**Hand-over after the visit to the survey hire depot**

They rent out survey aircraft by the week and want a six-rotor battery drone that carries a laser scanner with a mapping camera. Customers land it badly, drop it and pack it carelessly. We would build 200 a year.

**What it must do**
- Survey flight: 18.5 kg ready to fly with the scanner, hovering on 2,000 W for 0.6 h. The depot's chargers are for 12-cell packs, 44.4 V.
- Other jobs: the scanner comes off and up to 8.6 kg (85 N) goes on instead. Those payloads clamp to two 12 mm tubes at 155 mm centres and plug into a four-pin M8 socket, 12 V with CAN.
- Take-off mass stays under 25 kg, the limit of their permit.
- If one battery fails, it must still hover.

**Where it must fit**
- Ready to fly, it is carried through a 2.1 m wide roller door.
- In the van, its largest piece gets 750 x 750 mm and 950 mm of height. Smaller pieces may travel loose.
- One person sets it up and packs it without tools. The depot replaces a damaged arm with hex keys.

**What it must survive**
- 130 N upward at any motor, as a proof load.
- A landing at 1 m/s with sideways drift, at full mass.
- 3 g on everything it carries, from hard braking in the van.
- Drizzle and dew.

**Money and making**
- Parts and labour: €9,000, without scanner and camera.
- Tooling may add no more than €30 to each aircraft in the first year.
- We are a small airframe shop. We can neither lay up nor cut composite sheet, so anything in composite is bought ready to fit.

The designer's answer:

## What hire work asks of the airframe

At 25 kg each rotor lifts 25 × 9.81 / 6 = 41 N. The proof load is 130 N. Two 4 kg packs at 3 g push with 235 N. Span, van space and mass pull against each other, so they settle the layout.

## Through the door and into the van

| Choice | Option at the brief's limits | Result |
|---|---|---|
| Rotors | One plane, 686 mm propellers: centres at (2,100 − 686) / 2 = 707 mm, 21 mm between tips | Arms 107 mm longer; bending frequency falls from about 60 to 42 Hz, inside the rotors' 39 to 45 Hz in hover. Loses |
| | **Alternately over and under the arms**, 711 mm, centres near 600 mm | Discs overlap by 111 mm in plan, but their planes are 148 mm apart |
| Folding | Sideways by 120 degrees, along the hub's edge: a tip 452 mm from a pivot at radius 215 ends √(11² + 391²) = 392 mm from the centre | Six such tips need a square of 757 mm. Loses |
| | Upward | Thrust works against the latch. Loses |
| | **Downward** | Thrust closes the hinge on a solid stop |
| Covers | Moulded: ten shapes at about €5,000, over 200 aircraft | €250 each against €30 allowed. Loses |
| | **Printed** | No tooling |

Downward folding has a price: legs and pod come off first, and the blades swing in.

## An arm that thrust holds shut

The arm is a bought 30 x 27 mm carbon tube. Its 60 Hz is an estimate, to be confirmed by a tap test. At the mouth of the root the proof load gives 130 × 333 = 43 N m; over a section modulus of 912 mm³ that is 47 MPa; woven carbon bears about 110 even at 45 degrees to its fibres.

At the hinge it is 130 × 0.386 = 50 N m. Two M4 set screws in the root, 31.2 mm over the pivot, press on the bracket's bridge with 50 / 0.0312 = 1,600 N, or 800 N each. On flat points of 2.5 mm that is 163 MPa, and 7075-T6 yields near 500. They are run in until the latched arm has no play, so wear in hire is adjusted out.

The latch carries the arm's weight on the ground, and its jolt in a landing. A hardened 6 mm bar slides over a 4 degree ramp, pushed by a 6 to 11 N spring. It shuts against the end of its slot, so it cannot wedge. A rubber buffer meets a dropped arm.

| Motion | Needed | Available |
|---|---|---|
| Rotor, direct drive | 1.4 N m: 265 W ideal / 0.67 at 2,700 rpm, for 41 N | 1.6 N m rated, 2.7 peak |
| Fold | 50 N m at proof load | two set screws and an 8 mm steel pin |
| Pack latch | a finger's push | spring, 3 to 6 N at the tip |

## Hub, power and wires

Two 7075 plates, 1.52 mm thick and 47 mm apart, form the hub. We can have aluminium sheet laser-cut; composite sheet is ruled out. Six ribbed panels close the sides, each cooling the speed controller behind it.

The flight needs 2,000 × 0.6 = 1,200 Wh. Two packs of 44.4 V and 16 Ah hold 1,421 Wh. Ideal diodes on the power board keep a failed pack from draining the other. Hover at 25 kg draws about 65 A; one plug carries 75 A and its AWG8 lead 68 A.

Pack leads enter through grommets over a 9.5 mm sill. Motor wires cross above the hinge pin, are gripped in the root's rear wall and run inside the tube.

## Landing on two skids

The feet stand 688 mm apart. Each 30 mm strut leans 22 degrees and enters a socket on a 10 mm plate, which two webs tie to both hub plates. I estimate 224 N m for the drifting landing. Four M5 socket screws would hold 267 N m, only a fifth more, so they are M6, for 267 × 20.1 / 14.2 = 378 N m; the socket keeps about 2 mm of wall beside their holes and 1.5 mm under them. In the strut the same moment is up to 224,000 / 912 = 246 MPa, so its maker's bending strength has to be checked, and a thicker wall taken if it falls short. The estimate needs a drop test.

## Packs, rails and scanner

The packs slide in over sprung gates. Foam pads take up 2 mm of scatter either way, and a strap crosses behind.

The rails are 12 x 10 mm carbon tube. At 3 g, 8.6 kg puts 63 N on each of four clamps, 75 mm from a hanger: 4.7 N m over 88 mm³ is 54 MPa. With both clamps of a rail at mid-span it is 127 × 0.19 / 4 = 6.03 N m, or 69 MPa, still under 110.

About 1.8 kg of pod hangs on eight silicone mounts of 2 N/mm: √(16,000 / 1.8) / 2π = 15 Hz, well under the rotors. Two catch posts hold it if the mounts tear. It comes off after two cable plugs, two thumb screws and a 24 degree twist.

## Materials and making at 200 a year

| Pieces | Material | Process and what it asks |
|---|---|---|
| Hub plates, tray, bridge, isolator plates | 7075-T6 sheet | laser-cut; flat, with plain holes |
| Hinge brackets, arm roots, leg plates and webs, propeller bars and clamps | 7075-T6 | milled; corner radii for the cutter |
| Saddles, panels, hangers, uprights, tee sleeves | 6061-T6 | milled |
| Sockets, neck, coupling ring | 6061-T6 | turned, then milled or drilled |
| Pivot pins; latch bars | 303; 420 stainless | turned and ground; bars hardened |
| Pod chassis | 5052-H32 | laser-cut and bent; 3 mm inside radius |
| Covers, pack fence and keeper, pod shells, tie mounts | ASA | printed; screw pilots in thick corners |
| Feet | EPDM | compression-moulded, the one moulded shape |
| Boards | FR4 | reflowed, varnished |

Tubes, motors, blades, packs, autopilot, radio, scanner and camera are bought. The tubes come cut and drilled; the boards, also composite, must be ordered ready to fit.

## Building and repairing

1. Fit brackets, posts, leg mounts and hangers to the lower plate.
2. Add the power board, autopilot and panels, then pin the arms and plug them in.
3. Close the upper plate, seal the coaming, fit the bridge and slide the tray in beneath it.
4. Add mast, belly cover, rails, isolator and legs.
5. Fit pod, packs and propellers.

To change an arm, the depot removes one panel, unplugs the arm, opens its releasable tie and draws the pivot pin. The new arm's set screws are then run in.

## Check against the brief

- **Door:** met, 1.91 m over the propellers against 2.1 m.
- **Van:** met, about 580 x 600 x 815 mm with legs and pod off, within 750 x 750 x 950.
- **18.5 kg:** missed. The parts add up to about 2 kg more. That must come out of lighter packs of the same charge and thinner aluminium parts, which weigh only about 5 kg in all; how much each can give has to be worked out, with one pack still feeding 65 A alone and the hub still taking the landing.
- **8.6 kg within 25 kg:** missed. The rails carry it if it is clamped between their hangers, but the bare aircraft is about 18.3 kg, which leaves 6.7 kg. With 2 kg saved it is 16.3 + 8.6 = 24.9 kg, but 0.1 kg is less than the doubt in these estimates, so the finished aircraft must be weighed; failing that, would 6.7 kg do for the depot?
- **2,000 W for 0.6 h:** missed at that mass. Ideal hover power at 20.5 kg is 1,180 W, so at 55 % overall efficiency it needs 2,150 W; 85 % of the charge lasts about 34 minutes, before overlap losses. At 18.5 kg it would need 2,150 × (18.5 / 20.5)^1.5 = 1,840 W, again without those losses; whether they stay within the 160 W left must be measured in hover.
- **44.4 V chargers, rails, M8 socket:** met, with 12-cell packs, 12 mm tubes 2 × 77.5 = 155 mm apart, and 12 V and CAN on four pins. Check the socket's pin order against the standard before ordering leads.
- **Hover on one pack:** to be tested. At 25 kg and 44.4 V the lead has 3 A to spare, but below 65 × 44.4 / 68 = 42 V it is over its rating, so it must land at once. Overlap losses, left out of the 65 A, may use up those 3 A too, so the lead must be thicker; its size and grommets have to be worked out. The autopilot reads each pack's current. It has still to be set to start that landing itself when one pack carries the whole load, but to let the pilot steer it clear of people. That landing, and the lead's heat on the way down, have to be tested.
- **130 N proof:** to be tested. Tube and stop screws hold by calculation; the bonded joints and the hinge need the proof load itself.
- **Drifting landing, 3 g:** to be tested.
- **Drizzle:** to be tested. The motors are open and rely on varnish, shielded bearings and drainage.
- **One person, no tools:** missed. Setting up and packing need no tool, but the airframe must be held up while the legs go on or off, and each leg's lever screw takes 13 turns. The isolator comes off for another payload by eight thumb screws of about 18 turns each, as cap screws would need a hex key. A stand, carried loose, must hold up the hub between the hanging arms; where it bears, clear of rails and antennas, and how wide it must be so as not to tip, have to be worked out. One person has to try the stand and the thumb screws.
- **Arm change with hex keys:** met. An ordinary cable tie would have to be cut and replaced, so the arm's wires have a releasable one that opens by hand. It is 4.8 mm wide; a bought mount of this size has a slot of only 4 mm, so the mount is printed with one of 5.4 mm.
- **€9,000:** not costed. Bought tubes, laser-cut plates and printed covers serve it, but parts and hours have to be priced before release.
- **€30 tooling:** not costed. Printing instead of moulding serves it; the foot's mould and any jigs must be quoted against 30 × 200 = €6,000.
- **200 a year:** not shown. It means about four aircraft a week, so the milling and printing hours for each have to be worked out.

The model that follows has no stand, thicker pack lead, automatic landing or 2 kg saving yet. I will not release it without the first three, nor before the 2 kg are found or the depot has accepted all three misses that hang on them. The tests listed above must be passed first, too.

design.py (build123d, millimetres) builds the pieces and their assembly, and ends with product, the parts list, where each made piece names the folder of its shop programs. Its other words: bodies: what moves as one, the first standing still; joins: how the copies of a body hold; joints: a tree, each at 0 in the pose drawn; stops: copies that meet at the end of a range; springs: their two ends; order: each copy with the way it comes from, and how far; show: about six seconds of the product at work; carries: the load of its use; yearly: how many are made in a year; spec: the ratings, loads, sizes and flows of such a product; drives: what moves each axis; tools: tool points with their payload; balances: it walks, flies, swims or balances; harnesses: wires and cables with their ends, holds and runs, cut to length. Part 1 of 4:

FILE: design.py
"""Heavy-lift folding hexacopter with two battery packs and a lidar pod."""
import math
from collections import defaultdict

from build123d import *


# ---- hub
ARMS = [0, 60, 120, 180, 240, 300]           # azimuths; the motors at 60, 180 and 300 stand upright
LEGS = {0: "right", 180: "left"}
PLATE, ISO_PLATE = 1.52, 2.28
FLOOR, HUB_GAP = 510, 47
BELLY = FLOOR - PLATE
ROOF = FLOOR + HUB_GAP
DECK = ROOF + PLATE
HUB_FLAT, HUB_FLAT_HALF, LOBE_HALF = 178, 48, 29
HATCH = (144, 170)                           # opening under the battery tray that passes the power board
PANEL_R, PANEL_W, PANEL_H, PANEL_T = 170, 100, 46, 2
RIB_PITCH, RIB_T, RIB_H, RIBS = 7.5, 1.6, 5, 11
PANEL_SCREW = (46, 18)
POST_T, POST_AT, POST_SCREW = 8, 50, 53
SPACER_D, TIE_MOUNT_H, ARM_TIE = 7, 4, (104, -8)
RAIL_X, RAIL_Z, RAIL_D, RAIL_L = 77.5, 421, 12, 444   # the trade's payload rails: 12 mm tubes, 155 mm apart
RAIL_Y, HANGER_Y, HANGER_T, HANGER_SCREW = 8, 95, 10, 11
RAIL_SCREW, RAIL_CAP_HALF, RAIL_CAP_H, CLAMP_GAP = 9.5, 13, 8, 0.5

# ---- arm hinge, measured from the pivot
PIVOT_R, PIVOT_Z, DIHEDRAL = 215, 518, 2
FOLD = 90 + DIHEDRAL
PIN_D, BUSH_D, BUSH_L, BUSH_FLANGE = 8, 10, 6, 1
CHEEK_IN, CHEEK_OUT, BRACKET_BACK = 20, 26, -45
STOP_X, STOP_Z, LUG_X = -4, 28, -40          # thrust stop and spring lug
BRACKET_LOW, BRACKET_TOP, BRACKET_WEB = FLOOR - PIVOT_Z, ROOF - PIVOT_Z, 2
STOP_SCREW, STOP_SCREW_L, STOP_GAP = (15.7, 31.2), 10, 0.6   # two set screws are the thrust stop; they are run in until the latched arm has no play
SCREWS_LOW, SCREWS_TOP, CHEEK_MID = (-39, -17), (-39, -12), 23
LATCH_X, LATCH_Z, LATCH_D, LATCH_TRAVEL, LATCH_FLAT = -18, 22, 6, 6, 2   # the bar shuts against the end of its slot, so it cannot wedge
CAM_ANGLE, CAM_R = 4, 27.8                   # self-locking ramp, and the rim that holds the bar back
SPRING_D, SPRING_WIRE, SPRING_FREE = 5.5, 0.6, 28
GUIDE_D, GUIDE_WALL, GUIDE_L = 4, 0.4, 25.5   # the spring's guide, clamped to the bar by its screw
SPRING_L = LATCH_X - LATCH_FLAT - LUG_X
ROOT_HALF, FORK_HALF, FORK_END, ROOT_HEEL = 18.9, 12.5, 5.5, 8
ROOT_SCREW_X, NOSE_X, NOSE_D, ROOT_END = 24, 30, 34, 53
HEEL_END, ROOT_WAY = 21, 22                  # the motor's plug passes the root's wire way
BUFFER_W, BUFFER_H, BUFFER_T, FOLD_STOP_T = 36, 10, 8, 5   # 80 Shore A: takes the 2.5 J of a dropped arm in 3 mm
BUFFER_X = PIVOT_R - ROOT_HEEL - BUFFER_T

# ---- arm and rotor
TUBE_D, TUBE_WALL, THIN_WALL, GLUE = 30, 1.5, 1, 0.1   # stock carbon tubes; an arm first bends at about 60 Hz, and hover is 39 to 45
TUBE_Z, TUBE_X, TUBE_L = 17, 8, 420
MOTOR_X, MOTOR_FACE, MOTOR_PCD, LEAD_X, LEAD_HOLE = 386, 22, 32, -13, 13
SADDLE_L, SADDLE_HALF, SADDLE_SCREW, CAP_W, CAP_EAR, DOWEL_D = 46, 24.5, (18, 20.5), 10, 7.5, 4
DOWEL_SEAT = DOWEL_D - 0.02   # reamed undersize: a press fit in aluminium for an ISO 2338 m6 pin
MOTOR_D, PROP_FACE, PROP_PCD, PROP_SPIGOT = 100, 40, 23, 10
PROP_D, BLADE_X, BLADE_ROOT, BLADE_PIVOT, BAR_T, CLAMP_T, SHIM = 711, 28, 10, 8, 6, 3, 1
WAVE_T, WAVE_GAP = 0.5, 0.7
BLADE_GRIP = BLADE_ROOT + 2 * SHIM + WAVE_GAP
ROTOR_AZIMUTH = [-37, 150, -30, 224, 45, 154]
BLADE_SWING = (-125, 125)
BLADE = [(6, 17, 8.6, 0), (20, 21, 8, 3), (45, 40, 7, 16), (80, 59, 6.5, 18), (120, 62, 5.5, 14), (180, 54, 4.5, 10),
         (240, 42, 3.4, 8), (290, 30, 2.4, 7), (315, 19, 1.7, 6), (PROP_D / 2 - BLADE_X, 8, 1.2, 6)]   # station, chord, thickness, pitch angle
LIGHT_L, LIGHT_SEAT, LIGHT_BORE, LIGHT_BOARD_D = 13, 7, 23, 22.6

# ---- legs, measured along the strut from the skid's axis
SKID_X, SKID_Z, SKID_D, SKID_HALF, SPLAY = 344, 20, 20, 311, 22
SLEEVE_D, SLEEVE_L, TEE_BLEND = 25, 110, 8
STRUT_FROM, STRUT_TO, STEM_TOP, PLUG_L = 24, 497, 54, 30
LEVER_LOW, LEVER_HIGH, SOCKET_MOUTH, SOCKET_D = 40, 475, 456, 36
SPIGOT_R = TUBE_D / 2 - TUBE_WALL - GLUE
LEG_PLATE_T, LEG_WEB, LEG_WEB_T, WEB_SCREW = 10, (126, 169), 7, (131, 164)
SOCKET_TOP = (BELLY - LEG_PLATE_T - SKID_Z) / math.cos(math.radians(SPLAY))
SOCKET_X = SKID_X - SOCKET_TOP * math.sin(math.radians(SPLAY))
SOCKET_SCREWS = [(x, y) for x in (-7, 11) for y in (-7.5, 7.5)]
SOCKET_SCREW_D, SOCKET_SCREW_L = 6, 20   # they carry the leg's moment in a landing with side drift

# ---- battery cradle and antennas
TRAY_LIFT, RUNNER_H = 30, 3
TRAY_Z = DECK + TRAY_LIFT
TRAY_TOP = TRAY_Z + PLATE
PACK_Z = TRAY_TOP + RUNNER_H
PACK_W, PACK_L, PACK_H, PACK_X, PACK_FRONT, PACK_CAP = 92, 236, 164, 49, -128, 28
FENCE_W, FENCE_H, PACK_GAP = 7, 12, 2.5      # the bay takes packs 2 mm over or under size
PAD_L, PAD_H, PAD_T, PAD_SQUEEZE = 24, 14, 20, 2.5   # soft foam blocks with ramps
FENCE_X = PACK_X + PACK_W / 2 + PACK_GAP
PACK_BACK, TRAY_FRONT = PACK_FRONT + PACK_L, PACK_FRONT + 0.5
FENCE_Y = PACK_BACK + PACK_GAP
FENCE_SCREWS = [(s * (FENCE_X + FENCE_W / 2), y) for s in (-1, 1) for y in (-105, 60)] + [(s * 28, FENCE_Y + FENCE_W / 2) for s in (-1, 1)]
PACK_LATCH_X, PACK_LATCH_Z, PACK_LATCH_T, PACK_LATCH_L, PACK_LATCH_SWING = 12, PACK_Z - 9, 8, 32, 25
LATCH_FLOOR, LATCH_SEAT, LATCH_PIN_L = -10, (15, 4), 14   # from the pivot: the floor that stops it both ways, and the spring's upper end
STRAP_Z, STRAP_W, STRAP_T = 685, 14, 1.2
COAMING_T, INLET_Z, INLET_HOLE, INLET_X, DATA_X = 1.6, 15, 11, (46, 61), 31   # leads enter through grommets, over a sill of 9.5
POWER_X, POWER_Y, POWER_H, POWER_PLUG_H = 52, -153, 30, 32
UPRIGHT_X, UPRIGHT_T, UPRIGHT_SCREW, BRIDGE_Z, PUCK_X, PUCK_SCREW = 112, 6, 28, 779, 175, 20
MAST_ARM, MAST_R, MAST_L, MAST_REACH, MAST_SOCKET, MAST_FLANGE = 120, 186, 218, 26, 16, 3
ROD_AZIMUTHS, ROD_R, ROD_LEAN, ROD_D, ROD_SCREW = (150, 330), 183, 12, 15, [(140, 0), (156, 0)]
WHIP_AT, SWITCH_AT, PAYLOAD_AT, GROMMET_AT = (-22, -121), (8, -120), (22, -102), (-16, 100)
WHIP_TURN, WHIP_FOOT, WHIP_SCREW, EAR_T, CLINCH_HOLE = -24, 54, 9, 4, 4.2

# ---- boards
PCB, POWER_PCB, BOARD_SCREW, BOARD_LIFT, CARRIER_DROP, BAY_POST = 1.6, 2, (48, 32), 6, 12, 25
POWER_FLAT, CARRIER, CUBE, CUBE_SCREW = 80, (106, 74), 38.4, 15
ESC, ESC_SCREW, ESC_LIFT, ESC_PAD = (80, 44), (4.5 * RIB_PITCH, 18), 3.5, (20, 36, 0.8)
ESC_PAD_AT = 15.5
ESC_ENDS = {"J1": (-36, 0), "J2": (34, 0), "J3": (-25, 17.5), "J4": (-25, -17.5)}   # supply, motor, throttle, tip light
FEED_AT, THROTTLE_AT = (71.5, -27), (73, -12)
POWER_ENDS = {"J31": (-27, 68), "J32": (-6, 68), "J33": (-52, 12), "J34": (52, 18), "J35": (8, -73), "J36": (22, -72), "J37": (-8, -59), "J38": (8, -59)}
TERMINAL_X, TERMINAL_Y, TERMINAL_W, TERMINAL_H, LUG_T = (9, 26), -44, 10, 7, 1.2   # plus and minus of each pack
TERMINALS, TERMINAL_THREAD = [(s * x, TERMINAL_Y) for s in (-1, 1) for x in TERMINAL_X], 6
TERMINAL_PINS = [(4.43 * i, 4.43 * j) for i in (-1, 0, 1) for j in (-1, 0, 1)]   # REDCUBE THR
CARRIER_ENDS = {"J1": (27, 29), "J2": (6, 29), "J3": (0, -30)}
CARRIER_Z = BELLY - CARRIER_DROP
BAY_HALF, BAY_FRONT, BAY_BACK, BAY_WALL = 60, -88, 120, 1.6
BAY_FLOOR = CARRIER_Z - PCB - BAY_POST
RADIO, RADIO_Y, RADIO_SCREW = (78, 30, 15), -62, (44, 9)

# ---- isolator and pod
ISO_TOP = RAIL_Z - RAIL_CAP_H
ISO_LOBE, ISO_CLAMP_Y, DAMPER_H, DAMPER_SPREAD, CATCH_Y, CABLE_WAY = 55, 20, 20, 8, 42, 26
ISO_LOW = ISO_TOP - 2 * ISO_PLATE - DAMPER_H
BAYONET_Z, BAYONET_TURN = 7, 24              # one pin in one L-groove: the pod enters one way, and hangs with its screw holes in line
NECK_D, NECK_SPIGOT, RING_H, RING_PCD, NECK_PCD, LOCK_Z, LOCK_AZIMUTH = 58, 40, 19, 49, 51, 9, 225
POD_HALF, POD_FRONT, POD_BACK, POD_LOW, POD_TOP, POD_WALL = 55, -58, 58, 181, 333, 2.4
POD_SEAM, POD_SLANT, POD_COVER, POD_BASE, POD_CORNER = 8, (265, 203), 4, 4, 7
POD_SCREWS = [(x, z) for x in (-49.5, 49.5) for z in (POD_LOW + 6, POD_TOP - 6)]
BASE_SCREWS = [(x, y) for x in (-49.5, 49.5) for y in (-42, 42)]
NECK_H = ISO_LOW - RING_H - POD_TOP
CHASSIS_T, CHASSIS_R, CHASSIS_HALF, CHASSIS_Y, CHASSIS_LOW, CHASSIS_BACK = 2.28, 3, 35, -32, 192, 28
FLANGE_Y, FLANGE_TOP, TONGUE = -56, 310, (-54, -46, 184)   # the chassis is a channel, with a tongue under each flange
BEAM_T, BEAM_HALF, BEAM_FOOT, BEAM_END = 4, 23, 33, -120
STICK, STICK_Z, SCANNER_PLUG = (18, 48, 9), 277, (-26, 240)   # the logger's memory stick, and the scanner's M12 socket
SCANNER, SCANNER_Z, COMPUTER, COMPUTER_Z, UNIT_SCREW = (91, 61, 65), 190, (80, 56, 32), 268, 28
CAMERA_Y, CAMERA_R, CAMERA_LOW, CAMERA_TOP, CAMERA_BACK, CAMERA_SEAT = -117, 43, 198, 254, -86, 219
CAMERA_SLANT = [(CAMERA_BACK, 223), (-135, CAMERA_TOP)]
CAMERA_SCREW, HOUSING_SCREW = (18, -112), (35, 209)
FAN, FAN_T, FAN_SCREW, FAN_Z, FAN_PAD = 30, 10, 12, 311, 4   # 3010 fan, holes 24 apart
BUTTON_AT, LAMPS = (-27, 235), [(-8, 228 + 10 * i) for i in range(4)]

PITCH = {2.5: 0.45, 3: 0.5, 4: 0.7, 5: 0.8, 6: 1}
PILOT = 2.3                                  # for 2.9 mm thread-forming screws
UP, DOWN = (0, 0, 1), (0, 0, -1)
ON_BASE = (Align.CENTER, Align.CENTER, Align.MIN)
CUT = Mode.SUBTRACT


# ================================================================ features
def turned(point, angle):
    c, s = math.cos(math.radians(angle)), math.sin(math.radians(angle))
    return (point[0] * c - point[1] * s, point[0] * s + point[1] * c, *point[2:])


def corners(x, y):
    return [(x, y), (-x, y), (-x, -y), (x, -y)]


def bolt_circle(d, count=4, start=45):
    return [turned((d / 2, 0), start + 360 * i / count) for i in range(count)]


def both_sides(points):
    """A half outline, and its mirror image about the sketch's upright axis."""
    return points + [(-p[0], *p[1:]) for p in reversed(points) if p[0]]


def outline(points, plane=Plane.XY):
    """A closed sketch through (u, v) or (u, v, corner radius)."""
    ends = []
    for before, here, after in zip(points[-1:] + points, points, points[1:] + points[:1]):
        corner = Vector(here[:2])
        back, on = (Vector(before[:2]) - corner).normalized(), (Vector(after[:2]) - corner).normalized()
        reach = here[2] / math.tan(math.radians(back.get_angle(on) / 2)) if len(here) > 2 else 0
        ends.append((corner + back * reach, corner + on * reach, -back))
    with BuildSketch(plane) as sketch:
        with BuildLine():
            for (start, end, heading), following in zip(ends, ends[1:] + ends[:1]):
                if (end - start).length:
                    TangentArc(start, end, tangent=heading)
                Line(end, following[0])
        make_face()
    return sketch.sketch


def prism(axis, start, end, points, mode=Mode.ADD):
    """Extrudes an outline along X (points are y, z), Y (x, z) or Z (x, y)."""
    plane = {"X": Plane.YZ.offset(start), "Y": Plane.XZ.offset(-start), "Z": Plane.XY.offset(start)}[axis]
    extrude(outline(points, plane), end - start, dir=[float(axis == a) for a in "XYZ"], mode=mode)


def block(x0, x1, y0, y1, z0, z1, mode=Mode.ADD):
    with Locations(((x0 + x1) / 2, (y0 + y1) / 2, (z0 + z1) / 2)):
        Box(abs(x1 - x0), abs(y1 - y0), abs(z1 - z0), mode=mode)


def oblong(u0, u1, v0, v1, radius):
    return [(u0, v0, radius), (u1, v0, radius), (u1, v1, radius), (u0, v1, radius)]


def boss(at, along, d, length, mode=Mode.ADD):
    with Locations(Plane(at, z_dir=along)):
        Cylinder(d / 2, length, align=ON_BASE, mode=mode)


def lathe(points, mode=Mode.ADD):
    """Revolves an outline of (radius, z) about Z."""
    revolve(outline(points, Plane.XZ), Axis.Z, mode=mode)


def drilled(at, along, d, depth, **more):
    return dict(at=tuple(at), along=tuple(along), d=d, depth=depth, **more)


def tapped(at, along, d, depth, through=False):
    return drilled(at, along, d, depth, tap=True, core=depth if through else depth + 2 * PITCH[d], blind=not through)


def plate_holes(points, d, thickness=PLATE, **more):
    return [drilled((x, y, thickness), DOWN, d, thickness, **more) for x, y in points]


def cut_holes(holes):
    """Cuts a table of holes: like ones together, with core drill, drill point and countersink where they have them."""
    alike = defaultdict(list)
    for h in holes:
        alike[h["d"], h["depth"], h.get("core", 0), h.get("blind"), h.get("sink")].append(Plane(h["at"], z_dir=h["along"]))
    for (d, depth, core, blind, sink), planes in alike.items():
        r, end = ((d - PITCH[d]) / 2, core) if core > depth else (d / 2, depth)
        mouth = [(sink / 2, 0), (d / 2, (sink - d) / 2)] if sink else [(d / 2, 0)]
        step = [(r, depth), (r, core)] if core > depth else []
        with BuildPart(mode=Mode.PRIVATE) as tool:
            lathe([(0, 0), *mouth, (d / 2, depth), *step, (0, end + (0.6 * r if blind else 0))])
        with Locations(*planes):
            add(tool.part, mode=CUT)


def tube(d, wall, length, holes=()):
    with BuildPart() as part:
        with BuildSketch():
            Circle(d / 2)
            Circle(d / 2 - wall, mode=CUT)
        extrude(amount=length)
        cut_holes(holes)
    return part.part


def revolved(section, holes=()):
    with BuildPart() as part:
        lathe(section)
        cut_holes(holes)
    return part.part


def flat_plate(points, holes, thickness=PLATE, windows=()):
    with BuildPart() as part:
        prism("Z", 0, thickness, points)
        for window in windows:
            prism("Z", 0, thickness, window, CUT)
        cut_holes(holes)
    return part.part


# ================================================================ hub
def around(points, offset=0):
    return [turned(p, a + offset) for a in ARMS for p in points]


def cheek_screws(xs):
    return [(PIVOT_R + x, s * CHEEK_MID) for x in xs for s in (-1, 1)]


SPACER_X, SPACER_Y = turned((RAIL_X, HANGER_Y), -60)   # four of the eight stand between a rail hanger and a tray post
SPACER_PAIR = [(SPACER_X, SPACER_Y), (SPACER_X, -SPACER_Y)]
POST_PAIR = [(PANEL_R - POST_T / 2, s * POST_SCREW) for s in (-1, 1)]
HANGER_SCREWS = [(x + s * HANGER_SCREW, y) for x, y in corners(RAIL_X, HANGER_Y) for s in (-1, 1)]
ROD_SCREWS = [turned(p, a) for a in ROD_AZIMUTHS for p in ROD_SCREW]
RADIO_EARS = [(s * RADIO_SCREW[0], s * RADIO_SCREW[1]) for s in (-1, 1)]
RADIO_SCREWS = [(x, RADIO_Y + y) for x, y in RADIO_EARS]
WHIP_SCREWS = [(WHIP_AT[0] + x, WHIP_AT[1] + y) for x, y in bolt_circle(2 * WHIP_SCREW, 2, WHIP_FOOT + WHIP_TURN)]
BELLY_NUTS = ROD_SCREWS + RADIO_SCREWS + WHIP_SCREWS   # radio and antennas come off from below
POWER_SCREWS = [(s * POWER_X + x, POWER_Y + 3) for s in (-1, 1) for x in (-5, 5)]
FREE_ARMS = [a for a in ARMS if a not in LEGS]
SPACERS = [turned(p, a) for a in FREE_ARMS for p in SPACER_PAIR]
WEB_PAIRS = [(x, s * CHEEK_MID) for x in WEB_SCREW for s in (-1, 1)]
WEB_SCREWS = [turned(p, a) for a in LEGS for p in WEB_PAIRS]
LOWER_HOLES = (plate_holes(around(cheek_screws(SCREWS_LOW)) + SPACERS + around(POST_PAIR, 30) + HANGER_SCREWS + corners(*BOARD_SCREW), 3.4)
               + plate_holes(WEB_SCREWS, 4.5) + plate_holes(BELLY_NUTS, CLINCH_HOLE)
               + plate_holes([SWITCH_AT], 7.2) + plate_holes([PAYLOAD_AT], 8.2) + plate_holes([GROMMET_AT], 24))
UPPER_HOLES = (plate_holes(around(cheek_screws(SCREWS_TOP)) + SPACERS + around(POST_PAIR, 30) + corners(UPRIGHT_X, UPRIGHT_SCREW) + POWER_SCREWS, 3.4)
               + plate_holes(WEB_SCREWS, 4.5))
HUB_SIDE = [turned((HUB_FLAT, s * HUB_FLAT_HALF, 30), 30) for s in (-1, 1)]


def make_lower_plate():
    """Each notch clears the heel of the folded arm, with its buffer pressed in."""
    tip, notch, half = PIVOT_R + 7, PIVOT_R - ROOT_HEEL - 3, CHEEK_IN + 1.5
    lobe = [(tip, -LOBE_HALF, 3), (tip, -half, 1), (notch, -half, 2.5), (notch, half, 2.5), (tip, half, 1), (tip, LOBE_HALF, 3)]
    return flat_plate(around(lobe + HUB_SIDE), LOWER_HOLES)


def make_upper_plate():
    lobe = [(PIVOT_R + STOP_X, s * LOBE_HALF, 4) for s in (-1, 1)]
    return flat_plate(around(lobe + HUB_SIDE), UPPER_HOLES, windows=[[(*p, 16) for p in corners(HATCH[0] / 2, HATCH[1] / 2)]])


SPACER_HOLES = [tapped((0, 0, 0), UP, 3, 8.5), tapped((0, 0, HUB_GAP), DOWN, 3, 8.5)]


def pin_profile(d, length, lead=0.4):
    return [(0, 0), (d / 2 - lead, 0), (d / 2, lead), (d / 2, length - lead), (d / 2 - lead, length), (0, length)]


def make_hub_spacer():
    with BuildPart() as part:
        lathe(pin_profile(SPACER_D, HUB_GAP))
        cut_holes(SPACER_HOLES)
    return part.part


POST_HOLES = ([tapped((0, POST_SCREW - POST_AT, s * HUB_GAP / 2), (0, 0, -s), 3, 7.5) for s in (-1, 1)]
              + [tapped((POST_T / 2, PANEL_SCREW[0] - POST_AT, s * PANEL_SCREW[1]), (-1, 0, 0), 3, 5, True) for s in (-1, 1)])
POST_FIN = [turned((PIVOT_R + BRACKET_BACK + x, -CHEEK_OUT - 0.2), 30) for x in (5, 3.8)]
POST_SECTION = [(POST_T / 2, -7.5), (POST_T / 2, 5.5), *[(x - PANEL_R + POST_T / 2, y - POST_AT) for x, y in POST_FIN], (2, 6.2), (-3.2, 6.2), (-3.2, 0), (-1, -1), (-1, -7.5)]


def make_panel_post():
    """An extruded corner post, whose slanted fin closes the hub's side up to the hinge bracket."""
    with BuildPart() as part:
        prism("Z", -HUB_GAP / 2, HUB_GAP / 2, POST_SECTION)
        cut_holes(POST_HOLES)
    return part.part


PANEL_HOLES = plate_holes(corners(*PANEL_SCREW), 3.4, PANEL_T) + [tapped((x, y, -ESC_LIFT), UP, 2.5, ESC_LIFT + PANEL_T, True) for x, y in corners(*ESC_SCREW)]


def make_ribbed_panel():
    """Closes one side of the hub, and is the heat sink of the speed controller behind it."""
    with BuildPart() as part:
        prism("Z", 0, PANEL_T, [(*p, 2) for p in corners(PANEL_W / 2, PANEL_H / 2)])
        with BuildSketch(Plane.XY.offset(PANEL_T)) as ribs:
            with GridLocations(RIB_PITCH, 0, RIBS, 1):
                Rectangle(RIB_T, PANEL_H)
            Rectangle(6 * RIB_PITCH, 6)      # name bar
            fillet([v for v in ribs.vertices() if abs(v.Y) < 4], 1.7)
        extrude(amount=RIB_H)
        block(ESC_PAD_AT - ESC_PAD[0] / 2, ESC_PAD_AT + ESC_PAD[0] / 2, -ESC_PAD[1] / 2, ESC_PAD[1] / 2, ESC_PAD[2] - ESC_LIFT, 0)   # thermal face
        for x, y in corners(*ESC_SCREW):
            boss((x, y, 0), DOWN, 5.5, ESC_LIFT)
        cut_holes(PANEL_HOLES)
    return part.part


def make_thermal_pad():
    with BuildPart() as part:
        Box(*ESC_PAD, align=ON_BASE)
    return part.part


ESC_OUTLINE = [(*p, 2) for p in corners(ESC[0] / 2, ESC[1] / 2)]
POWER_OUTLINE = [(*p, 6) for p in bolt_circle(2 * POWER_FLAT / math.cos(math.radians(30)), 6, 0)]
CARRIER_OUTLINE = [(*p, 4) for p in corners(CARRIER[0] / 2, CARRIER[1] / 2)]
FEED_WIRES, PHASE_PINS, FEED_PINS = (2, 7.2, 2.8), (3, 6, 2.8), (2, 7.2, 2.7)   # count, pitch, drill: AWG12 leads, MR60 and XT60 sockets


def wire_holes(at, wires, angle, thickness):
    count, pitch, d = wires
    row = [turned((pitch * (i - (count - 1) / 2), 0), angle) for i in range(count)]
    return plate_holes([(at[0] + x, at[1] + y) for x, y in row], d, thickness)


def make_controller_board():
    wires = wire_holes(ESC_ENDS["J1"], FEED_WIRES, 90, PCB) + wire_holes(ESC_ENDS["J2"], PHASE_PINS, 90, PCB)
    return flat_plate(ESC_OUTLINE, plate_holes(corners(*ESC_SCREW), 2.7, PCB) + wires, PCB)


def make_power_board():
    wires = [h for a in ARMS for h in wire_holes(turned(FEED_AT, a - 30), FEED_PINS, a + 60, POWER_PCB)]
    pins = plate_holes([(x + u, y + v) for x, y in TERMINALS for u, v in TERMINAL_PINS], 1.85, POWER_PCB)
    return flat_plate(POWER_OUTLINE, plate_holes(corners(*BOARD_SCREW), 3.2, POWER_PCB) + wires + pins, POWER_PCB)


def make_power_terminal():
    with BuildPart() as part:
        Box(TERMINAL_W, TERMINAL_W, TERMINAL_H, align=ON_BASE)
        boss((0, 0, TERMINAL_H), DOWN, 5, TERMINAL_THREAD, CUT)
        for x, y in TERMINAL_PINS:
            boss((x, y, 0), DOWN, 1.1, POWER_PCB + 0.5)
    return part.part


def make_carrier_board():
    return flat_plate(CARRIER_OUTLINE, plate_holes(corners(*BOARD_SCREW), 3.2, PCB) + plate_holes(corners(CUBE_SCREW, CUBE_SCREW), 2.7, PCB), PCB)


def make_autopilot():
    """Cube module with three inertial units."""
    with BuildPart() as part:
        prism("Z", 0, 22, [(*p, 3) for p in corners(CUBE / 2, CUBE / 2)])
        chamfer(part.edges().group_by(Axis.Z)[-1], 2)
        block(-14, 14, -4.5, 4.5, 0, 5, CUT)   # its Hirose DF17 80-pin header stacks 5 mm over the carrier
        cut_holes([drilled((x, y, 0), UP, 2.5, 6) for x, y in corners(CUBE_SCREW, CUBE_SCREW)])
    return part.part


def make_radio():
    with BuildPart() as part:
        prism("Z", -RADIO[2], 0, [(*p, 3) for p in corners(RADIO[0] / 2, RADIO[1] / 2)])
        prism("Z", -EAR_T, 0, [(*p, 3) for p in corners(RADIO_SCREW[0] + 5, RADIO[1] / 2)])
        cut_holes([drilled((x, y, 0), DOWN, 3.4, EAR_T) for x, y in RADIO_EARS])
    return part.part


def make_avionics_cover():
    low, w = BAY_FLOOR - BAY_WALL - BELLY, BAY_WALL
    with BuildPart() as part:
        prism("Z", low, 0, oblong(-BAY_HALF, BAY_HALF, BAY_FRONT, BAY_BACK, 14))
        chamfer(part.edges().group_by(Axis.Z)[0], 1)
        prism("Z", low + w, 0, oblong(w - BAY_HALF, BAY_HALF - w, BAY_FRONT + w, BAY_BACK - w, 14 - w), CUT)
        block(-BAY_HALF, BAY_HALF, RADIO_Y - 4, RADIO_Y + 4, -22, 0, CUT)   # slots of the antenna leads
        block(WHIP_AT[0] - 4, WHIP_AT[0] + 4, BAY_FRONT, BAY_FRONT + 4, -22, 0, CUT)
        for x in range(-32, 33, 16):         # air passes the radio and the autopilot
            block(x - 2, x + 2, RADIO_Y - 16, RADIO_Y + 16, low, low + w, CUT)
            block(x - 2, x + 2, BAY_BACK - w, BAY_BACK, low + 8, -8, CUT)
        cut_holes([drilled((x, y, low), UP, 3.4, w) for x, y in corners(*BOARD_SCREW) + [(34, 0)]])   # screws, and the buzzer's port
    return part.part


def make_grommet():
    with BuildPart() as part:
        lathe([(10, -2, 1), (13.2, -2, 1), (13.2, 0), (12, 0), (12, PLATE), (14, PLATE), (14, PLATE + 2, 1), (10, PLATE + 2, 1)])
    return part.part


def split_grommet(hole, bore, wall):
    """Snaps into a wall on z = 0; it is slit, to go round wires that are already laid."""
    r, lip = hole / 2, hole / 2 + 1.3
    with BuildPart() as part:
        lathe([(bore / 2, -2), (r, -2), (lip, -0.8), (lip, 0), (r, 0), (r, wall), (lip, wall), (lip, wall + 0.8), (r, wall + 2), (bore / 2, wall + 2)])
        block(0, lip, -0.05, 0.05, -2, wall + 2, CUT)
    return part.part


def make_tie_mount():
    with BuildPart() as part:
        prism("Z", 0, 1.2, oblong(-6.25, 6.25, -6.25, 6.25, 1))
        block(-3, 3, -4.5, 4.5, 0, TIE_MOUNT_H)
        block(-3, 3, -2.7, 2.7, 1.2, TIE_MOUNT_H - 1.2, CUT)   # slot for a releasable tie, 4.8 wide
    return part.part


def panel_part(thread, body, length, nose, reach):
    """A switch or socket without its nut, through the lower plate: the plate's underside is z = 0."""
    with BuildPart() as part:
        lathe([(0, -reach), (nose / 2, -reach), (nose / 2, -4), (thread / 2, -3.5), (thread / 2, PLATE), (body / 2, PLATE), (body / 2, PLATE + length), (0, PLATE + length)])
    return part.part


def make_safety_switch():
    return panel_part(7, 9.5, 10, 4, 8)


def make_payload_socket():
    return panel_part(8, 12, 6, 7, 9)


def panel_nut(thread):
    with BuildPart() as part:
        with BuildSketch():
            RegularPolygon(thread / 2 + 1.5, 6, major_radius=False)
            Circle(thread / 2, mode=CUT)
        extrude(amount=2)
    return part.part


def make_switch_nut():
    return panel_nut(7)


def make_socket_nut():
    return panel_nut(8)


# ================================================================ arm hinge
BRACKET_HOLES = ([tapped((x, s * CHEEK_MID, BRACKET_LOW), UP, 3, 8) for x in SCREWS_LOW for s in (-1, 1)]
                 + [tapped((x, s * CHEEK_MID, BRACKET_TOP), DOWN, 3, 7.5) for x in SCREWS_TOP for s in (-1, 1)]
                 + [drilled((0, CHEEK_OUT, 0), (0, -1, 0), PIN_D, 2 * CHEEK_OUT, ream=True),
                    drilled((BRACKET_BACK, 0, LATCH_Z), (1, 0, 0), GUIDE_D + 0.3, LUG_X - BRACKET_BACK)])


def make_hinge_bracket():
    with BuildPart() as part:
        prism("Y", -CHEEK_OUT, CHEEK_OUT, [(BRACKET_BACK, BRACKET_LOW), (9, BRACKET_LOW, 4), (9, 14, 10), (STOP_X, BRACKET_TOP), (BRACKET_BACK, BRACKET_TOP)])
        block(BRACKET_BACK, 10, -CHEEK_IN, CHEEK_IN, BRACKET_LOW, STOP_Z, CUT)
        block(STOP_X, 10, -CHEEK_IN, CHEEK_IN, STOP_Z, BRACKET_TOP, CUT)
        prism("Z", STOP_Z, BRACKET_TOP - BRACKET_WEB, [(BRACKET_BACK, -CHEEK_IN), (STOP_X - 7, -CHEEK_IN, 6.5), (STOP_X - 7, CHEEK_IN, 6.5), (BRACKET_BACK, CHEEK_IN)], CUT)
        for s in (-1, 1):                    # lightening pockets
            prism("Y", s * (CHEEK_IN + 1.5), s * CHEEK_OUT, [(-42, 4, 3), (-7, 4, 3), (-7, 15, 3), (-31, 15, 3), (-31, 28, 3), (-42, 28, 3)], CUT)
        with BuildSketch(Plane.XZ):
            with Locations((LATCH_X - LATCH_TRAVEL / 2, LATCH_Z)):
                SlotCenterToCenter(LATCH_TRAVEL, LATCH_D + 0.1)
        extrude(amount=CHEEK_OUT, both=True, mode=CUT)
        block(BRACKET_BACK, LUG_X, -5, 5, LATCH_Z - 5, BRACKET_TOP)
        cut_holes(BRACKET_HOLES)
    return part.part


LEVEL = Rot(0, DIHEDRAL, 0)                  # the bracket's axes, seen from the arm
ROOT_HOLES = ([tapped((ROOT_SCREW_X, s * ROOT_HALF, TUBE_Z), (0, -s, 0), 4, 5, True) for s in (-1, 1)]
              + [tapped((LEVEL * Pos(STOP_X + STOP_GAP, s * STOP_SCREW[0], STOP_SCREW[1])).position, Plane(LEVEL).x_dir, 4, 13, True) for s in (-1, 1)]
              + [drilled((0, ROOT_HALF, 0), (0, -1, 0), BUSH_D, 2 * ROOT_HALF, ream=True)])


def make_arm_root():
    """A fork on the pivot: the screws in its shoulders take the thrust, its tail is the latch's cam, and the wires pass between its ears."""
    slope = math.tan(math.radians(CAM_ANGLE))
    ramp = lambda x: (x, LATCH_Z - LATCH_D / 2 / math.cos(math.radians(CAM_ANGLE)) + slope * (x - LATCH_X))
    top = TUBE_Z + NOSE_D / 2 + 0.5
    tail = [turned(p, -DIHEDRAL) for p in [(STOP_X + STOP_GAP, top), (*ramp(STOP_X + STOP_GAP), 3.5), ramp(-30), (-30, 6)]]
    with BuildPart() as part:
        with BuildSketch(Plane.XZ):
            add(outline([(-4, -ROOT_HEEL, 6), (HEEL_END, -ROOT_HEEL), (NOSE_X, -2), (NOSE_X, tail[0][1]), *tail]))
            with BuildSketch(mode=Mode.INTERSECT):
                Circle(CAM_R)
                with Locations((22, 15)):
                    Rectangle(60, 60)
        extrude(amount=ROOT_HALF, both=True)
        boss((NOSE_X, 0, TUBE_Z), (1, 0, 0), NOSE_D, ROOT_END - NOSE_X)
        for s in (-1, 1):
            prism("X", 10, NOSE_X, [(s * 6, top + 1), (s * 20, top + 1), (s * 20, top - 13)], CUT)
            prism("Y", s * 10, s * ROOT_HALF, [(9, -5.5, 3.5), (HEEL_END - 1, -5.5, 3.5), (NOSE_X + 1, 3.5, 3.5), (9, 3.5, 3.5)], CUT)   # lightening pocket
        block(-30, FORK_END, -FORK_HALF, FORK_HALF, -10, 40, CUT)
        boss((TUBE_X, 0, TUBE_Z), (1, 0, 0), TUBE_D + 2 * GLUE, ROOT_END, CUT)
        boss((FORK_END, 0, TUBE_Z), (1, 0, 0), ROOT_WAY, 5, CUT)
        cut_holes(ROOT_HOLES)
    return part.part


def mirrored(half):
    """A half outline, and its mirror image about the sketch's level axis."""
    return half + [(p[0], -p[1], *p[2:]) for p in reversed(half)]


BUFFER_FORK = [(BUFFER_X + 4, -28, 3), (BUFFER_X + 4, -19.5, 1), (BUFFER_X, -19.5, 1.6)]   # two screw ears, with the buffer's seat between them
FOLD_STOP_HOLES = plate_holes(cheek_screws(SCREWS_LOW), 3.4, FOLD_STOP_T)


def make_fold_stop():
    """Backs the buffer, on all four screws of the hinge bracket."""
    back, wall = PIVOT_R + BRACKET_BACK + 1, BUFFER_X - 8
    with BuildPart() as part:
        prism("Z", 0, FOLD_STOP_T, mirrored([(wall, -18, 4), (back, -18, 3), (back, -28, 3), *BUFFER_FORK]))
        prism("Z", 0, BUFFER_H, oblong(wall, BUFFER_X, 0.5 - BUFFER_W / 2, BUFFER_W / 2 - 0.5, 1))
        cut_holes(FOLD_STOP_HOLES)
    return part.part


def make_fold_buffer():
    return flat_plate(oblong(0, BUFFER_H, -BUFFER_W / 2, BUFFER_W / 2, 1), [], BUFFER_T)


PIN_HOLES = [tapped((0, 0, 0), UP, 5, 9.5), tapped((0, 0, 2 * CHEEK_OUT), DOWN, 5, 9.5)]


def make_pivot_pin():
    with BuildPart() as part:
        lathe(pin_profile(PIN_D - 0.04, 2 * CHEEK_OUT))
        cut_holes(PIN_HOLES)
    return part.part


def make_pivot_bush():
    with BuildPart() as part:
        lathe([(PIN_D / 2 + 0.01, -BUSH_L), (BUSH_D / 2 - 0.2, -BUSH_L), (BUSH_D / 2 + 0.025, 0.5 - BUSH_L), (BUSH_D / 2 + 0.025, 0), (7.5, 0), (7.5, BUSH_FLANGE), (PIN_D / 2 + 0.01, BUSH_FLANGE)])
    return part.part


BAR_L = 2 * CHEEK_OUT + 0.6
LATCH_HOLES = [tapped((0, 0, 0), UP, 3, 7), tapped((0, 0, BAR_L), DOWN, 3, 7), tapped((-LATCH_FLAT, 0, BAR_L / 2), (1, 0, 0), 3, LATCH_FLAT + LATCH_D / 2, True)]


def make_latch_bar():
    with BuildPart() as part:
        lathe(pin_profile(LATCH_D, BAR_L, 0.3))
        block(-LATCH_D, -LATCH_FLAT, -4, 4, BAR_L / 2 - 4, BAR_L / 2 + 4, CUT)   # spring seat
        cut_holes(LATCH_HOLES)
    return part.part


def make_guide_sleeve():
    return tube(GUIDE_D, GUIDE_WALL, GUIDE_L)


def make_latch_spring():
    return tube(SPRING_D, SPRING_WIRE, SPRING_L)


# ================================================================ arm, motor and propeller
ARM_TUBE_HOLES = ([drilled((0, s * TUBE_D / 2, ROOT_SCREW_X - TUBE_X), (0, -s, 0), 4.2, 3) for s in (-1, 1)]
                  + [drilled((-TUBE_D / 2, 0, MOTOR_X + LEAD_X - TUBE_X), (1, 0, 0), LEAD_HOLE + 2, 5),
                     drilled((-TUBE_D / 2, 0, MOTOR_X - TUBE_X), (1, 0, 0), DOWEL_D + 0.05, 3)])


def make_arm_tube():
    return tube(TUBE_D, TUBE_WALL, TUBE_L, ARM_TUBE_HOLES)


def make_wire_bush():
    """Grips the sleeved wires in the root's rear wall, and closes the tube."""
    return split_grommet(ROOT_WAY, 8, TUBE_X - FORK_END)


SADDLE_SEAT = MOTOR_FACE - 4
SADDLE_HOLES = ([tapped((x, y, CLAMP_GAP), UP, 3, 9) for x, y in corners(*SADDLE_SCREW)]
                + [drilled((x, y, 0), UP, 7.5, SADDLE_SEAT, flat=True) for x, y in bolt_circle(MOTOR_PCD)]
                + [drilled((x, y, SADDLE_SEAT), UP, 4.5, 4) for x, y in bolt_circle(MOTOR_PCD)]
                + [drilled((x, 0, 12), UP, LEAD_HOLE, MOTOR_FACE - 11.5, flat=True) for x in (LEAD_X, -LEAD_X)]
                + [drilled((0, 0, TUBE_D / 2 - 1), UP, DOWEL_SEAT, MOTOR_FACE - TUBE_D / 2 + 1, ream=True)])   # its dowel sets the rotor's station and lean


def make_motor_saddle():
    with BuildPart() as part:
        prism("X", -SADDLE_L / 2, SADDLE_L / 2, both_sides([(SADDLE_HALF, CLAMP_GAP), (SADDLE_HALF, 11, 4), (16, MOTOR_FACE)]))
        boss((-SADDLE_L, 0, 0), (1, 0, 0), TUBE_D, 2 * SADDLE_L, CUT)
        for s in (-1, 1):                    # waist between the clamp lugs
            prism("Z", 0, MOTOR_FACE, [(-13, s * 30), (-13, s * 17, 5), (13, s * 17, 5), (13, s * 30)], CUT)
        cut_holes(SADDLE_HOLES)
    return part.part


CAP_HOLES = [drilled((0, s * SADDLE_SCREW[1], -CAP_EAR), UP, 3.4, CAP_EAR - CLAMP_GAP) for s in (-1, 1)]


def make_saddle_cap():
    with BuildPart() as part:
        with BuildSketch(Plane.YZ) as section:
            Circle(TUBE_D / 2 + 2.5)
            Rectangle(2 * SADDLE_HALF, 2 * CAP_EAR)
            fillet([v for v in section.vertices() if abs(abs(v.Y) - CAP_EAR) < 0.01 and abs(v.X) < 20], 2.5)
            Circle(TUBE_D / 2, mode=CUT)
            with Locations((0, 20 - CLAMP_GAP)):
                Rectangle(60, 40, mode=CUT)
        extrude(amount=CAP_W / 2, both=True)
        cut_holes(CAP_HOLES)
    return part.part


BEARINGS_Z = (4, 24)


def make_motor_base():
    with BuildPart() as part:
        lathe([(10.5, 0), (22, 0), (23, 4), (47, 7), (MOTOR_D / 2, 7), (MOTOR_D / 2, 9.5), (46, 9.5), (21, 7), (14, 7), (14, 29), (10.5, 29), (10.5, 24), (9.5, 24), (9.5, 9), (10.5, 9)])
        with BuildSketch():                  # cooling and drain windows
            with PolarLocations(35, 8, 22.5):
                RectangleRounded(14, 16, 4)
        extrude(amount=12, mode=CUT)
        cut_holes([drilled((x, y, 0), UP, 4, 7) for x, y in bolt_circle(MOTOR_PCD)])
    return part.part


def make_motor_stator():
    """36 teeth of 0.2 mm silicon steel on a spoked carrier."""
    with BuildPart() as part:
        with BuildSketch(Plane.XY.offset(14)):
            Circle(33)
            with PolarLocations(38.5, 36):
                Rectangle(12.6, 3)
            with PolarLocations(22.5, 6):
                Circle(6.5, mode=CUT)
            Circle(14, mode=CUT)
        extrude(amount=12)
    return part.part


def make_motor_winding():
    with BuildPart() as part:
        with Locations((0, 0, 20)):
            with PolarLocations(38.5, 36):
                Box(9, 5.4, 16)
                Box(10, 3, 12, mode=CUT)
        lathe([(33.5, 11), (36, 11), (36, 12.5), (33.5, 12.5)])   # phase links
    return part.part


def make_motor_magnets():
    """42 magnets in their steel ring."""
    with BuildPart() as part:
        with BuildSketch(Plane.XY.offset(13.5)):
            Circle(48.8)
            Circle(47.4, mode=CUT)
            with PolarLocations(46.6, 42):
                Rectangle(2.4, 5.4)
        extrude(amount=13)
    return part.part


def make_motor_bell():
    r = MOTOR_D / 2
    with BuildPart() as part:
        lathe([(0, 1.5), (7.4, 1.5), (7.4, 4), (6, 4), (6, 29), (7.4, 29), (7.4, 32), (20, 32), (48.8, 29.5), (48.8, 10.5), (r, 10.5),
               (r, 25), (r - 0.5, 25.5), (r, 26), (r, 30), (r - 2, 32),   # seam between rim and cap
               (20, 35), (17, PROP_FACE), (PROP_SPIGOT / 2 - 0.03, PROP_FACE), (PROP_SPIGOT / 2 - 0.03, PROP_FACE + 4), (0, PROP_FACE + 4)])
        with BuildSketch(Plane.XY.offset(28)):
            with PolarLocations(35, 8, 22.5):
                RectangleRounded(16, 16, 4)
        extrude(amount=8, mode=CUT)
        cut_holes([drilled((x, y, PROP_FACE), DOWN, 3, 7.2) for x, y in bolt_circle(PROP_PCD)])
    return part.part


def make_motor_bearing():
    return tube(21, 4.5, 5)                  # 6801 ZZ


PROP_BAR_HOLES = (plate_holes(bolt_circle(PROP_PCD), 3.4, BAR_T) + plate_holes([(0, 0)], PROP_SPIGOT, BAR_T, ream=True)
                  + [tapped((s * BLADE_X, 0, BAR_T), DOWN, 5, BAR_T, True) for s in (-1, 1)])
PROP_CLAMP_HOLES = plate_holes([(-BLADE_X, 0), (BLADE_X, 0)], 5.1, CLAMP_T)


def make_propeller_bar():
    return flat_plate(both_sides([(0, -16, 30), (BLADE_X + 10, -8, 7), (BLADE_X + 10, 8, 7), (0, 16, 30)]), PROP_BAR_HOLES, BAR_T)


def make_propeller_clamp():
    """Its waist lets the four motor screws out, so the propeller comes off whole."""
    side = [(11, 4.5, 8), (20, 9, 8), (BLADE_X + 10, 9, 8)]
    return flat_plate(both_sides([(x, -y, r) for x, y, r in side] + side[::-1]), PROP_CLAMP_HOLES, CLAMP_T)


def blade(hand):
    """Lofted through cambered sections; the leading edge is toward +y, and the thrust along hand * z."""
    foil = [(0.5, 0), (0.44, 0.3), (0.2, 0.56), (-0.15, 0.46), (-0.42, 0.16), (-0.5, 0), (-0.42, -0.1), (-0.15, -0.26), (0.2, -0.42), (0.44, -0.26)]
    with BuildPart() as part:
        for x, chord, thick, angle in BLADE:
            with BuildSketch(Plane.YZ.offset(x)):
                with BuildLine():
                    Spline(*[turned((u * chord, hand * v * thick), hand * angle) for u, v in foil], periodic=True)
                make_face()
        loft()
        Cylinder(11, BLADE_ROOT)
        Cylinder(BLADE_PIVOT / 2 + 0.03, BLADE_ROOT, mode=CUT)
    return part.part


def make_upper_blade():
    return blade(1)


def make_lower_blade():
    return blade(-1)


def make_blade_washer():
    return tube(18, 4.9, SHIM)


def make_blade_spring():
    return tube(16, 3.8, WAVE_T)


BLADE_SLEEVE_SECTION = [(max(r, 2.6), z) for r, z in pin_profile(BLADE_PIVOT, BLADE_GRIP, 0.2)]


def make_blade_sleeve():
    """The blade swings on it, and the bolt draws clamp, sleeve and bar solidly together."""
    return revolved(BLADE_SLEEVE_SECTION)


LIGHT_SECTION = [(10, -8), (SPIGOT_R - 0.5, -8), (SPIGOT_R, -7.5), (SPIGOT_R, 0), (TUBE_D / 2, 0), (TUBE_D / 2, 4), (13, LIGHT_L),
                 (LIGHT_BORE / 2, LIGHT_L), (LIGHT_BORE / 2, LIGHT_SEAT), (10, LIGHT_SEAT)]
LENS_R = LIGHT_BORE / 2 - GLUE / 2
LENS_SECTION = [(9.5, 0), (LENS_R, 0), (LENS_R, 15, 9), (0, 15), (0, 5), (9.5, 5)]


def make_light_holder():
    return revolved(LIGHT_SECTION)


def make_light_board():
    with BuildPart() as part:
        Cylinder(LIGHT_BOARD_D / 2, PCB, align=ON_BASE)
    return part.part


def make_light_lens():
    return revolved(LENS_SECTION)


# ================================================================ legs
LEG_PLATE_HOLES = (plate_holes(cheek_screws(SCREWS_LOW), 3.4, LEG_PLATE_T) + plate_holes(WEB_PAIRS, 4.5, LEG_PLATE_T)
                   + plate_holes([(SOCKET_X + x, y) for x, y in SOCKET_SCREWS], SOCKET_SCREW_D + 0.5, LEG_PLATE_T, sink=13.6))


def make_leg_plate():
    """Leads the landing moment into a hinge bracket and two webs, and backs that arm's buffer."""
    with BuildPart() as part:
        prism("Z", 0, LEG_PLATE_T, mirrored([(LEG_WEB[0], -28, 5), *BUFFER_FORK]))
        prism("Z", 0, LEG_PLATE_T, oblong(173, BUFFER_X - 7, -17, 17, 5), CUT)
        cut_holes(LEG_PLATE_HOLES)
    return part.part


WEB_HOLES = [tapped((x, y, LEG_WEB_T / 2), (0, way, 0), 4, depth) for x in WEB_SCREW for y, way, depth in ((0, 1, 10), (HUB_GAP, -1, 8))]


def make_leg_web():
    """Ties both hub plates over a leg, so that they take its moment in their planes."""
    x0, x1 = LEG_WEB
    return flat_plate([(x0, 0), (x1, 0), (x1, HUB_GAP), (x0, HUB_GAP)], WEB_HOLES, LEG_WEB_T,
                      [[(x0 + 9, 3, 2.5), (x1 - 9, 3, 2.5), (x1 - 9, 8, 2.5), (x0 + 9, HUB_GAP - 14, 2.5)],
                       [(x1 - 9, HUB_GAP - 3, 2.5), (x0 + 9, HUB_GAP - 3, 2.5), (x0 + 9, HUB_GAP - 8, 2.5), (x1 - 9, 14, 2.5)]])


SOCKET_FACE = Pos(0, 0, SOCKET_TOP - SOCKET_MOUTH) * Rot(0, SPLAY, 0)
LEG_SOCKET_HOLES = ([tapped((SOCKET_FACE * Pos(x, y)).position, -Plane(SOCKET_FACE).z_dir, SOCKET_SCREW_D, SOCKET_SCREW_L - LEG_PLATE_T + 1) for x, y in SOCKET_SCREWS]
                    + [drilled((SOCKET_D / 2, 0, LEVER_HIGH - SOCKET_MOUTH), (-1, 0, 0), 5.3, 4)])
SOCKET_BORE, SOCKET_DEPTH = TUBE_D / 2 + 0.1, STRUT_TO - SOCKET_MOUTH
SOCKET_SECTION = [(SOCKET_BORE + 0.8, 0), (SOCKET_D / 2 - 0.5, 0), (SOCKET_D / 2, 0.5), (SOCKET_D / 2, 69), (0, 69), (0, SOCKET_DEPTH), (SOCKET_BORE, SOCKET_DEPTH), (SOCKET_BORE, 0.8)]


def make_leg_socket():
    with BuildPart() as part:
        lathe(SOCKET_SECTION)
        split(bisect_by=Plane(SOCKET_FACE), keep=Keep.BOTTOM)
        cut_holes(LEG_SOCKET_HOLES)
    return part.part


STRUT_HOLES = ([drilled((TUBE_D / 2, 0, LEVER_HIGH - STRUT_FROM), (-1, 0, 0), 5.3, 3)]
               + [drilled((0, s * TUBE_D / 2, LEVER_LOW - STRUT_FROM), (0, -s, 0), 5.3, 3) for s in (-1, 1)])


def make_leg_strut():
    return tube(TUBE_D, TUBE_WALL, STRUT_TO - STRUT_FROM, STRUT_HOLES)


PLUG_HOLES = [tapped((SPIGOT_R, 0, LEVER_HIGH - STRUT_TO + PLUG_L), (-1, 0, 0), 5, 8, True)]
PLUG_SECTION = [(7, 0), (SPIGOT_R - 0.5, 0), (SPIGOT_R, 0.5), (SPIGOT_R, PLUG_L), (12, PLUG_L), (12, 14), (7, 14)]

def make_strut_plug():
    return revolved(PLUG_SECTION, PLUG_HOLES)   # bonded into the strut


TEE_REACH = TUBE_D / 2 + TEE_BLEND
TEE_HOLES = ([drilled((0, -SLEEVE_L / 2, 0), (0, 1, 0), 51 / 64 * 25.4, SLEEVE_L), drilled((0, 0, STEM_TOP), DOWN, 15, STEM_TOP - 6)]   # the skid is bonded in
             + [tapped((0, s * SPIGOT_R, LEVER_LOW), (0, -s, 0), 5, 8, True) for s in (-1, 1)])
SLEEVE_SECTION = [(TUBE_D / 2, TEE_REACH), (SLEEVE_D / 2, TEE_REACH + 9, TEE_BLEND), (SLEEVE_D / 2, SLEEVE_L / 2 - 15, TEE_BLEND), (SLEEVE_D / 2 + 1.2, SLEEVE_L / 2 - 11), (SLEEVE_D / 2 + 1.2, SLEEVE_L / 2)]
STEM_SECTION = [(0, TEE_REACH), (TUBE_D / 2, TEE_REACH), (TUBE_D / 2, STRUT_FROM), (SPIGOT_R, STRUT_FROM), (SPIGOT_R, STEM_TOP - 1), (SPIGOT_R - 1, STEM_TOP), (0, STEM_TOP)]


def make_tee_sleeve():
    """One piece: the sleeve round the skid blends into the stem that enters the strut."""
    r = TUBE_D / 2
    with BuildPart() as part:
        with BuildSketch(Plane.XZ):
            Circle(r)
            Rectangle(TUBE_D, TEE_REACH, align=(Align.CENTER, Align.MIN))
        extrude(amount=TEE_REACH, both=True)
        for s in (-1, 1):
            with BuildSketch(Plane.XY.offset(TEE_REACH)):
                with Locations((0, s * TEE_REACH / 2)):
                    Rectangle(TUBE_D + 4, TEE_REACH)
                Circle(r, mode=CUT)
            revolve(axis=Axis((0, s * TEE_REACH, TEE_REACH), (s, 0, 0)), revolution_arc=90, mode=CUT)
            revolve(outline([(u, s * v, *blend) for u, v, *blend in [(0, TEE_REACH), *SLEEVE_SECTION, (0, SLEEVE_L / 2)]]), Axis.Y)
        lathe(STEM_SECTION)
        cut_holes(TEE_HOLES)
    return part.part


def make_skid():
    return tube(SKID_D, THIN_WALL, 2 * SKID_HALF)


FOOT_COLLAR = 30


def make_foot():
    with BuildPart() as part:
        Sphere(SKID_Z)
        lathe([(0, 0), (18, 0), (17.5, -15), (16.2, -15.5), (16, -22), (14.5, -22.5), (14, -FOOT_COLLAR, 1.5), (0, -FOOT_COLLAR)])
        boss((0, 0, 0), DOWN, SKID_D - 0.8, FOOT_COLLAR, CUT)
    return part.part


def lever_screw(neck, reach):
    with BuildPart() as part:
        lathe([(0, -10), (2.5, -10), (2.5, 0), (5, 0), (5, neck), (6.5, neck + 1), (6.5, neck + 10, 2), (0, neck + 10)])
        prism("Y", -2.5, 2.5, [(3, neck + 2), (reach, neck + 7, 1.5), (reach, neck + 12, 1.5), (3, neck + 8)])
    return part.part


def make_lever_screw():
    return lever_screw(8, 22)


def make_tee_lever():
    return lever_screw(24, 24)


# ================================================================ battery cradle
LATCH_Y, LATCH_EAR = PACK_FRONT - PACK_LATCH_T / 2, (20, 11.5)
LATCH_BLOCK_SCREWS = [(s * LATCH_EAR[0], LATCH_Y + LATCH_EAR[1]) for s in (-1, 1)]
TRAY_HOLES = plate_holes(corners(RAIL_X, HANGER_Y) + LATCH_BLOCK_SCREWS + FENCE_SCREWS, 3.4)
TRAY_OUTLINE = oblong(-FENCE_X - FENCE_W, FENCE_X + FENCE_W, TRAY_FRONT, FENCE_Y + FENCE_W, 3)
LANE_PADS = [face * Pos(0, PAD_SQUEEZE - PAD_H) for s in (-1, 1)
             for face in (Pos(s * PACK_X, PACK_BACK) * Rot(0, 0, 180), Pos(s * (PACK_X + PACK_W / 2), 0) * Rot(0, 0, 90 * s))]


def make_battery_tray():
    return flat_plate(TRAY_OUTLINE, TRAY_HOLES)


def make_pack_fence():
    """Two lanes with flared mouths: each pack slides on two runners, and pads press it against the middle wall and its latch."""
    wall = PACK_X - PACK_W / 2
    lane = [(wall - 1.5, TRAY_FRONT), (wall, TRAY_FRONT + 10), (wall, FENCE_Y), (FENCE_X, FENCE_Y), (FENCE_X, TRAY_FRONT + 10), (FENCE_X + 1.5, TRAY_FRONT)]
    with BuildPart() as part:
        prism("Z", 0, FENCE_H, TRAY_OUTLINE)
        with Locations(*LANE_PADS):
            block(-PAD_L / 2 - 3, PAD_L / 2 + 3, -1.6, PAD_H, 0, RUNNER_H + PAD_T)
            block(-PAD_L / 2 - 0.5, PAD_L / 2 + 0.5, 0, PAD_H, RUNNER_H, RUNNER_H + PAD_T, CUT)
        for s in (-1, 1):
            prism("Z", 0, RUNNER_H + PAD_T, [(s * x, y) for x, y in lane], CUT)
            for u in (s * PACK_X - 20, s * PACK_X + 20):
                prism("X", u - 1.5, u + 1.5, [(TRAY_FRONT, 0), (TRAY_FRONT, 1), (TRAY_FRONT + 6, RUNNER_H), (FENCE_Y, RUNNER_H), (FENCE_Y, 0)])
        cut_holes([drilled((x, y, 0), UP, PILOT, 9.5) for x, y in FENCE_SCREWS])
    return part.part


def inlet_at(x):
    return Pos(x, -HANGER_Y + COAMING_T / 2, INLET_Z) * Rot(90, 0, 0)


POWER_INLETS = [inlet_at(s * x) for s in (-1, 1) for x in INLET_X]
SIGNAL_INLETS = [inlet_at(s * DATA_X) for s in (-1, 1)] + [Pos(s * (RAIL_X - COAMING_T / 2), 0, INLET_Z) * Rot(0, 90 * s, 0) for s in (-1, 1)]


def make_hatch_coaming():
    """A rain wall round the service opening, bedded on the deck in sealant; the tray is its lid."""
    with BuildPart() as part:
        with BuildSketch():
            Rectangle(2 * RAIL_X + COAMING_T, 2 * HANGER_Y + COAMING_T)
            Rectangle(2 * RAIL_X - COAMING_T, 2 * HANGER_Y - COAMING_T, mode=CUT)
            with Locations(*corners(RAIL_X, HANGER_Y)):
                Circle(5.4)
                Circle(3.5, mode=CUT)
        extrude(amount=TRAY_LIFT)
        with Locations(*POWER_INLETS, *SIGNAL_INLETS):
            Cylinder(INLET_HOLE / 2, 4 * COAMING_T, mode=CUT)
    return part.part


def make_power_grommet():
    return split_grommet(INLET_HOLE, 6.2, COAMING_T)


def make_signal_grommet():
    return split_grommet(INLET_HOLE, 2.6, COAMING_T)


BLOCK_TOP, BLOCK_HALF, BLOCK_SLOT, SPRING_FOOT = TRAY_Z - PACK_LATCH_Z, PACK_LATCH_X + PACK_LATCH_L, PACK_LATCH_T + 0.3, LATCH_SEAT[1] - SPRING_L
BLOCK_LEVELS = (LATCH_FLOOR - 2, BLOCK_TOP - 7)   # undersides of the channel and of its screw ledge
LATCH_BLOCK_HOLES = ([tapped((s * LATCH_EAR[0], LATCH_EAR[1], BLOCK_TOP), DOWN, 3, 7, True) for s in (-1, 1)]
                     + [drilled((s * (PACK_LATCH_X + LATCH_SEAT[0]), 0, LATCH_FLOOR), DOWN, SPRING_D + 1, LATCH_FLOOR - SPRING_FOOT, flat=True) for s in (-1, 1)]
                     + [drilled((s * PACK_LATCH_X, -LATCH_PIN_L / 2, 0), (0, 1, 0), DOWEL_SEAT, LATCH_PIN_L, ream=True) for s in (-1, 1)])
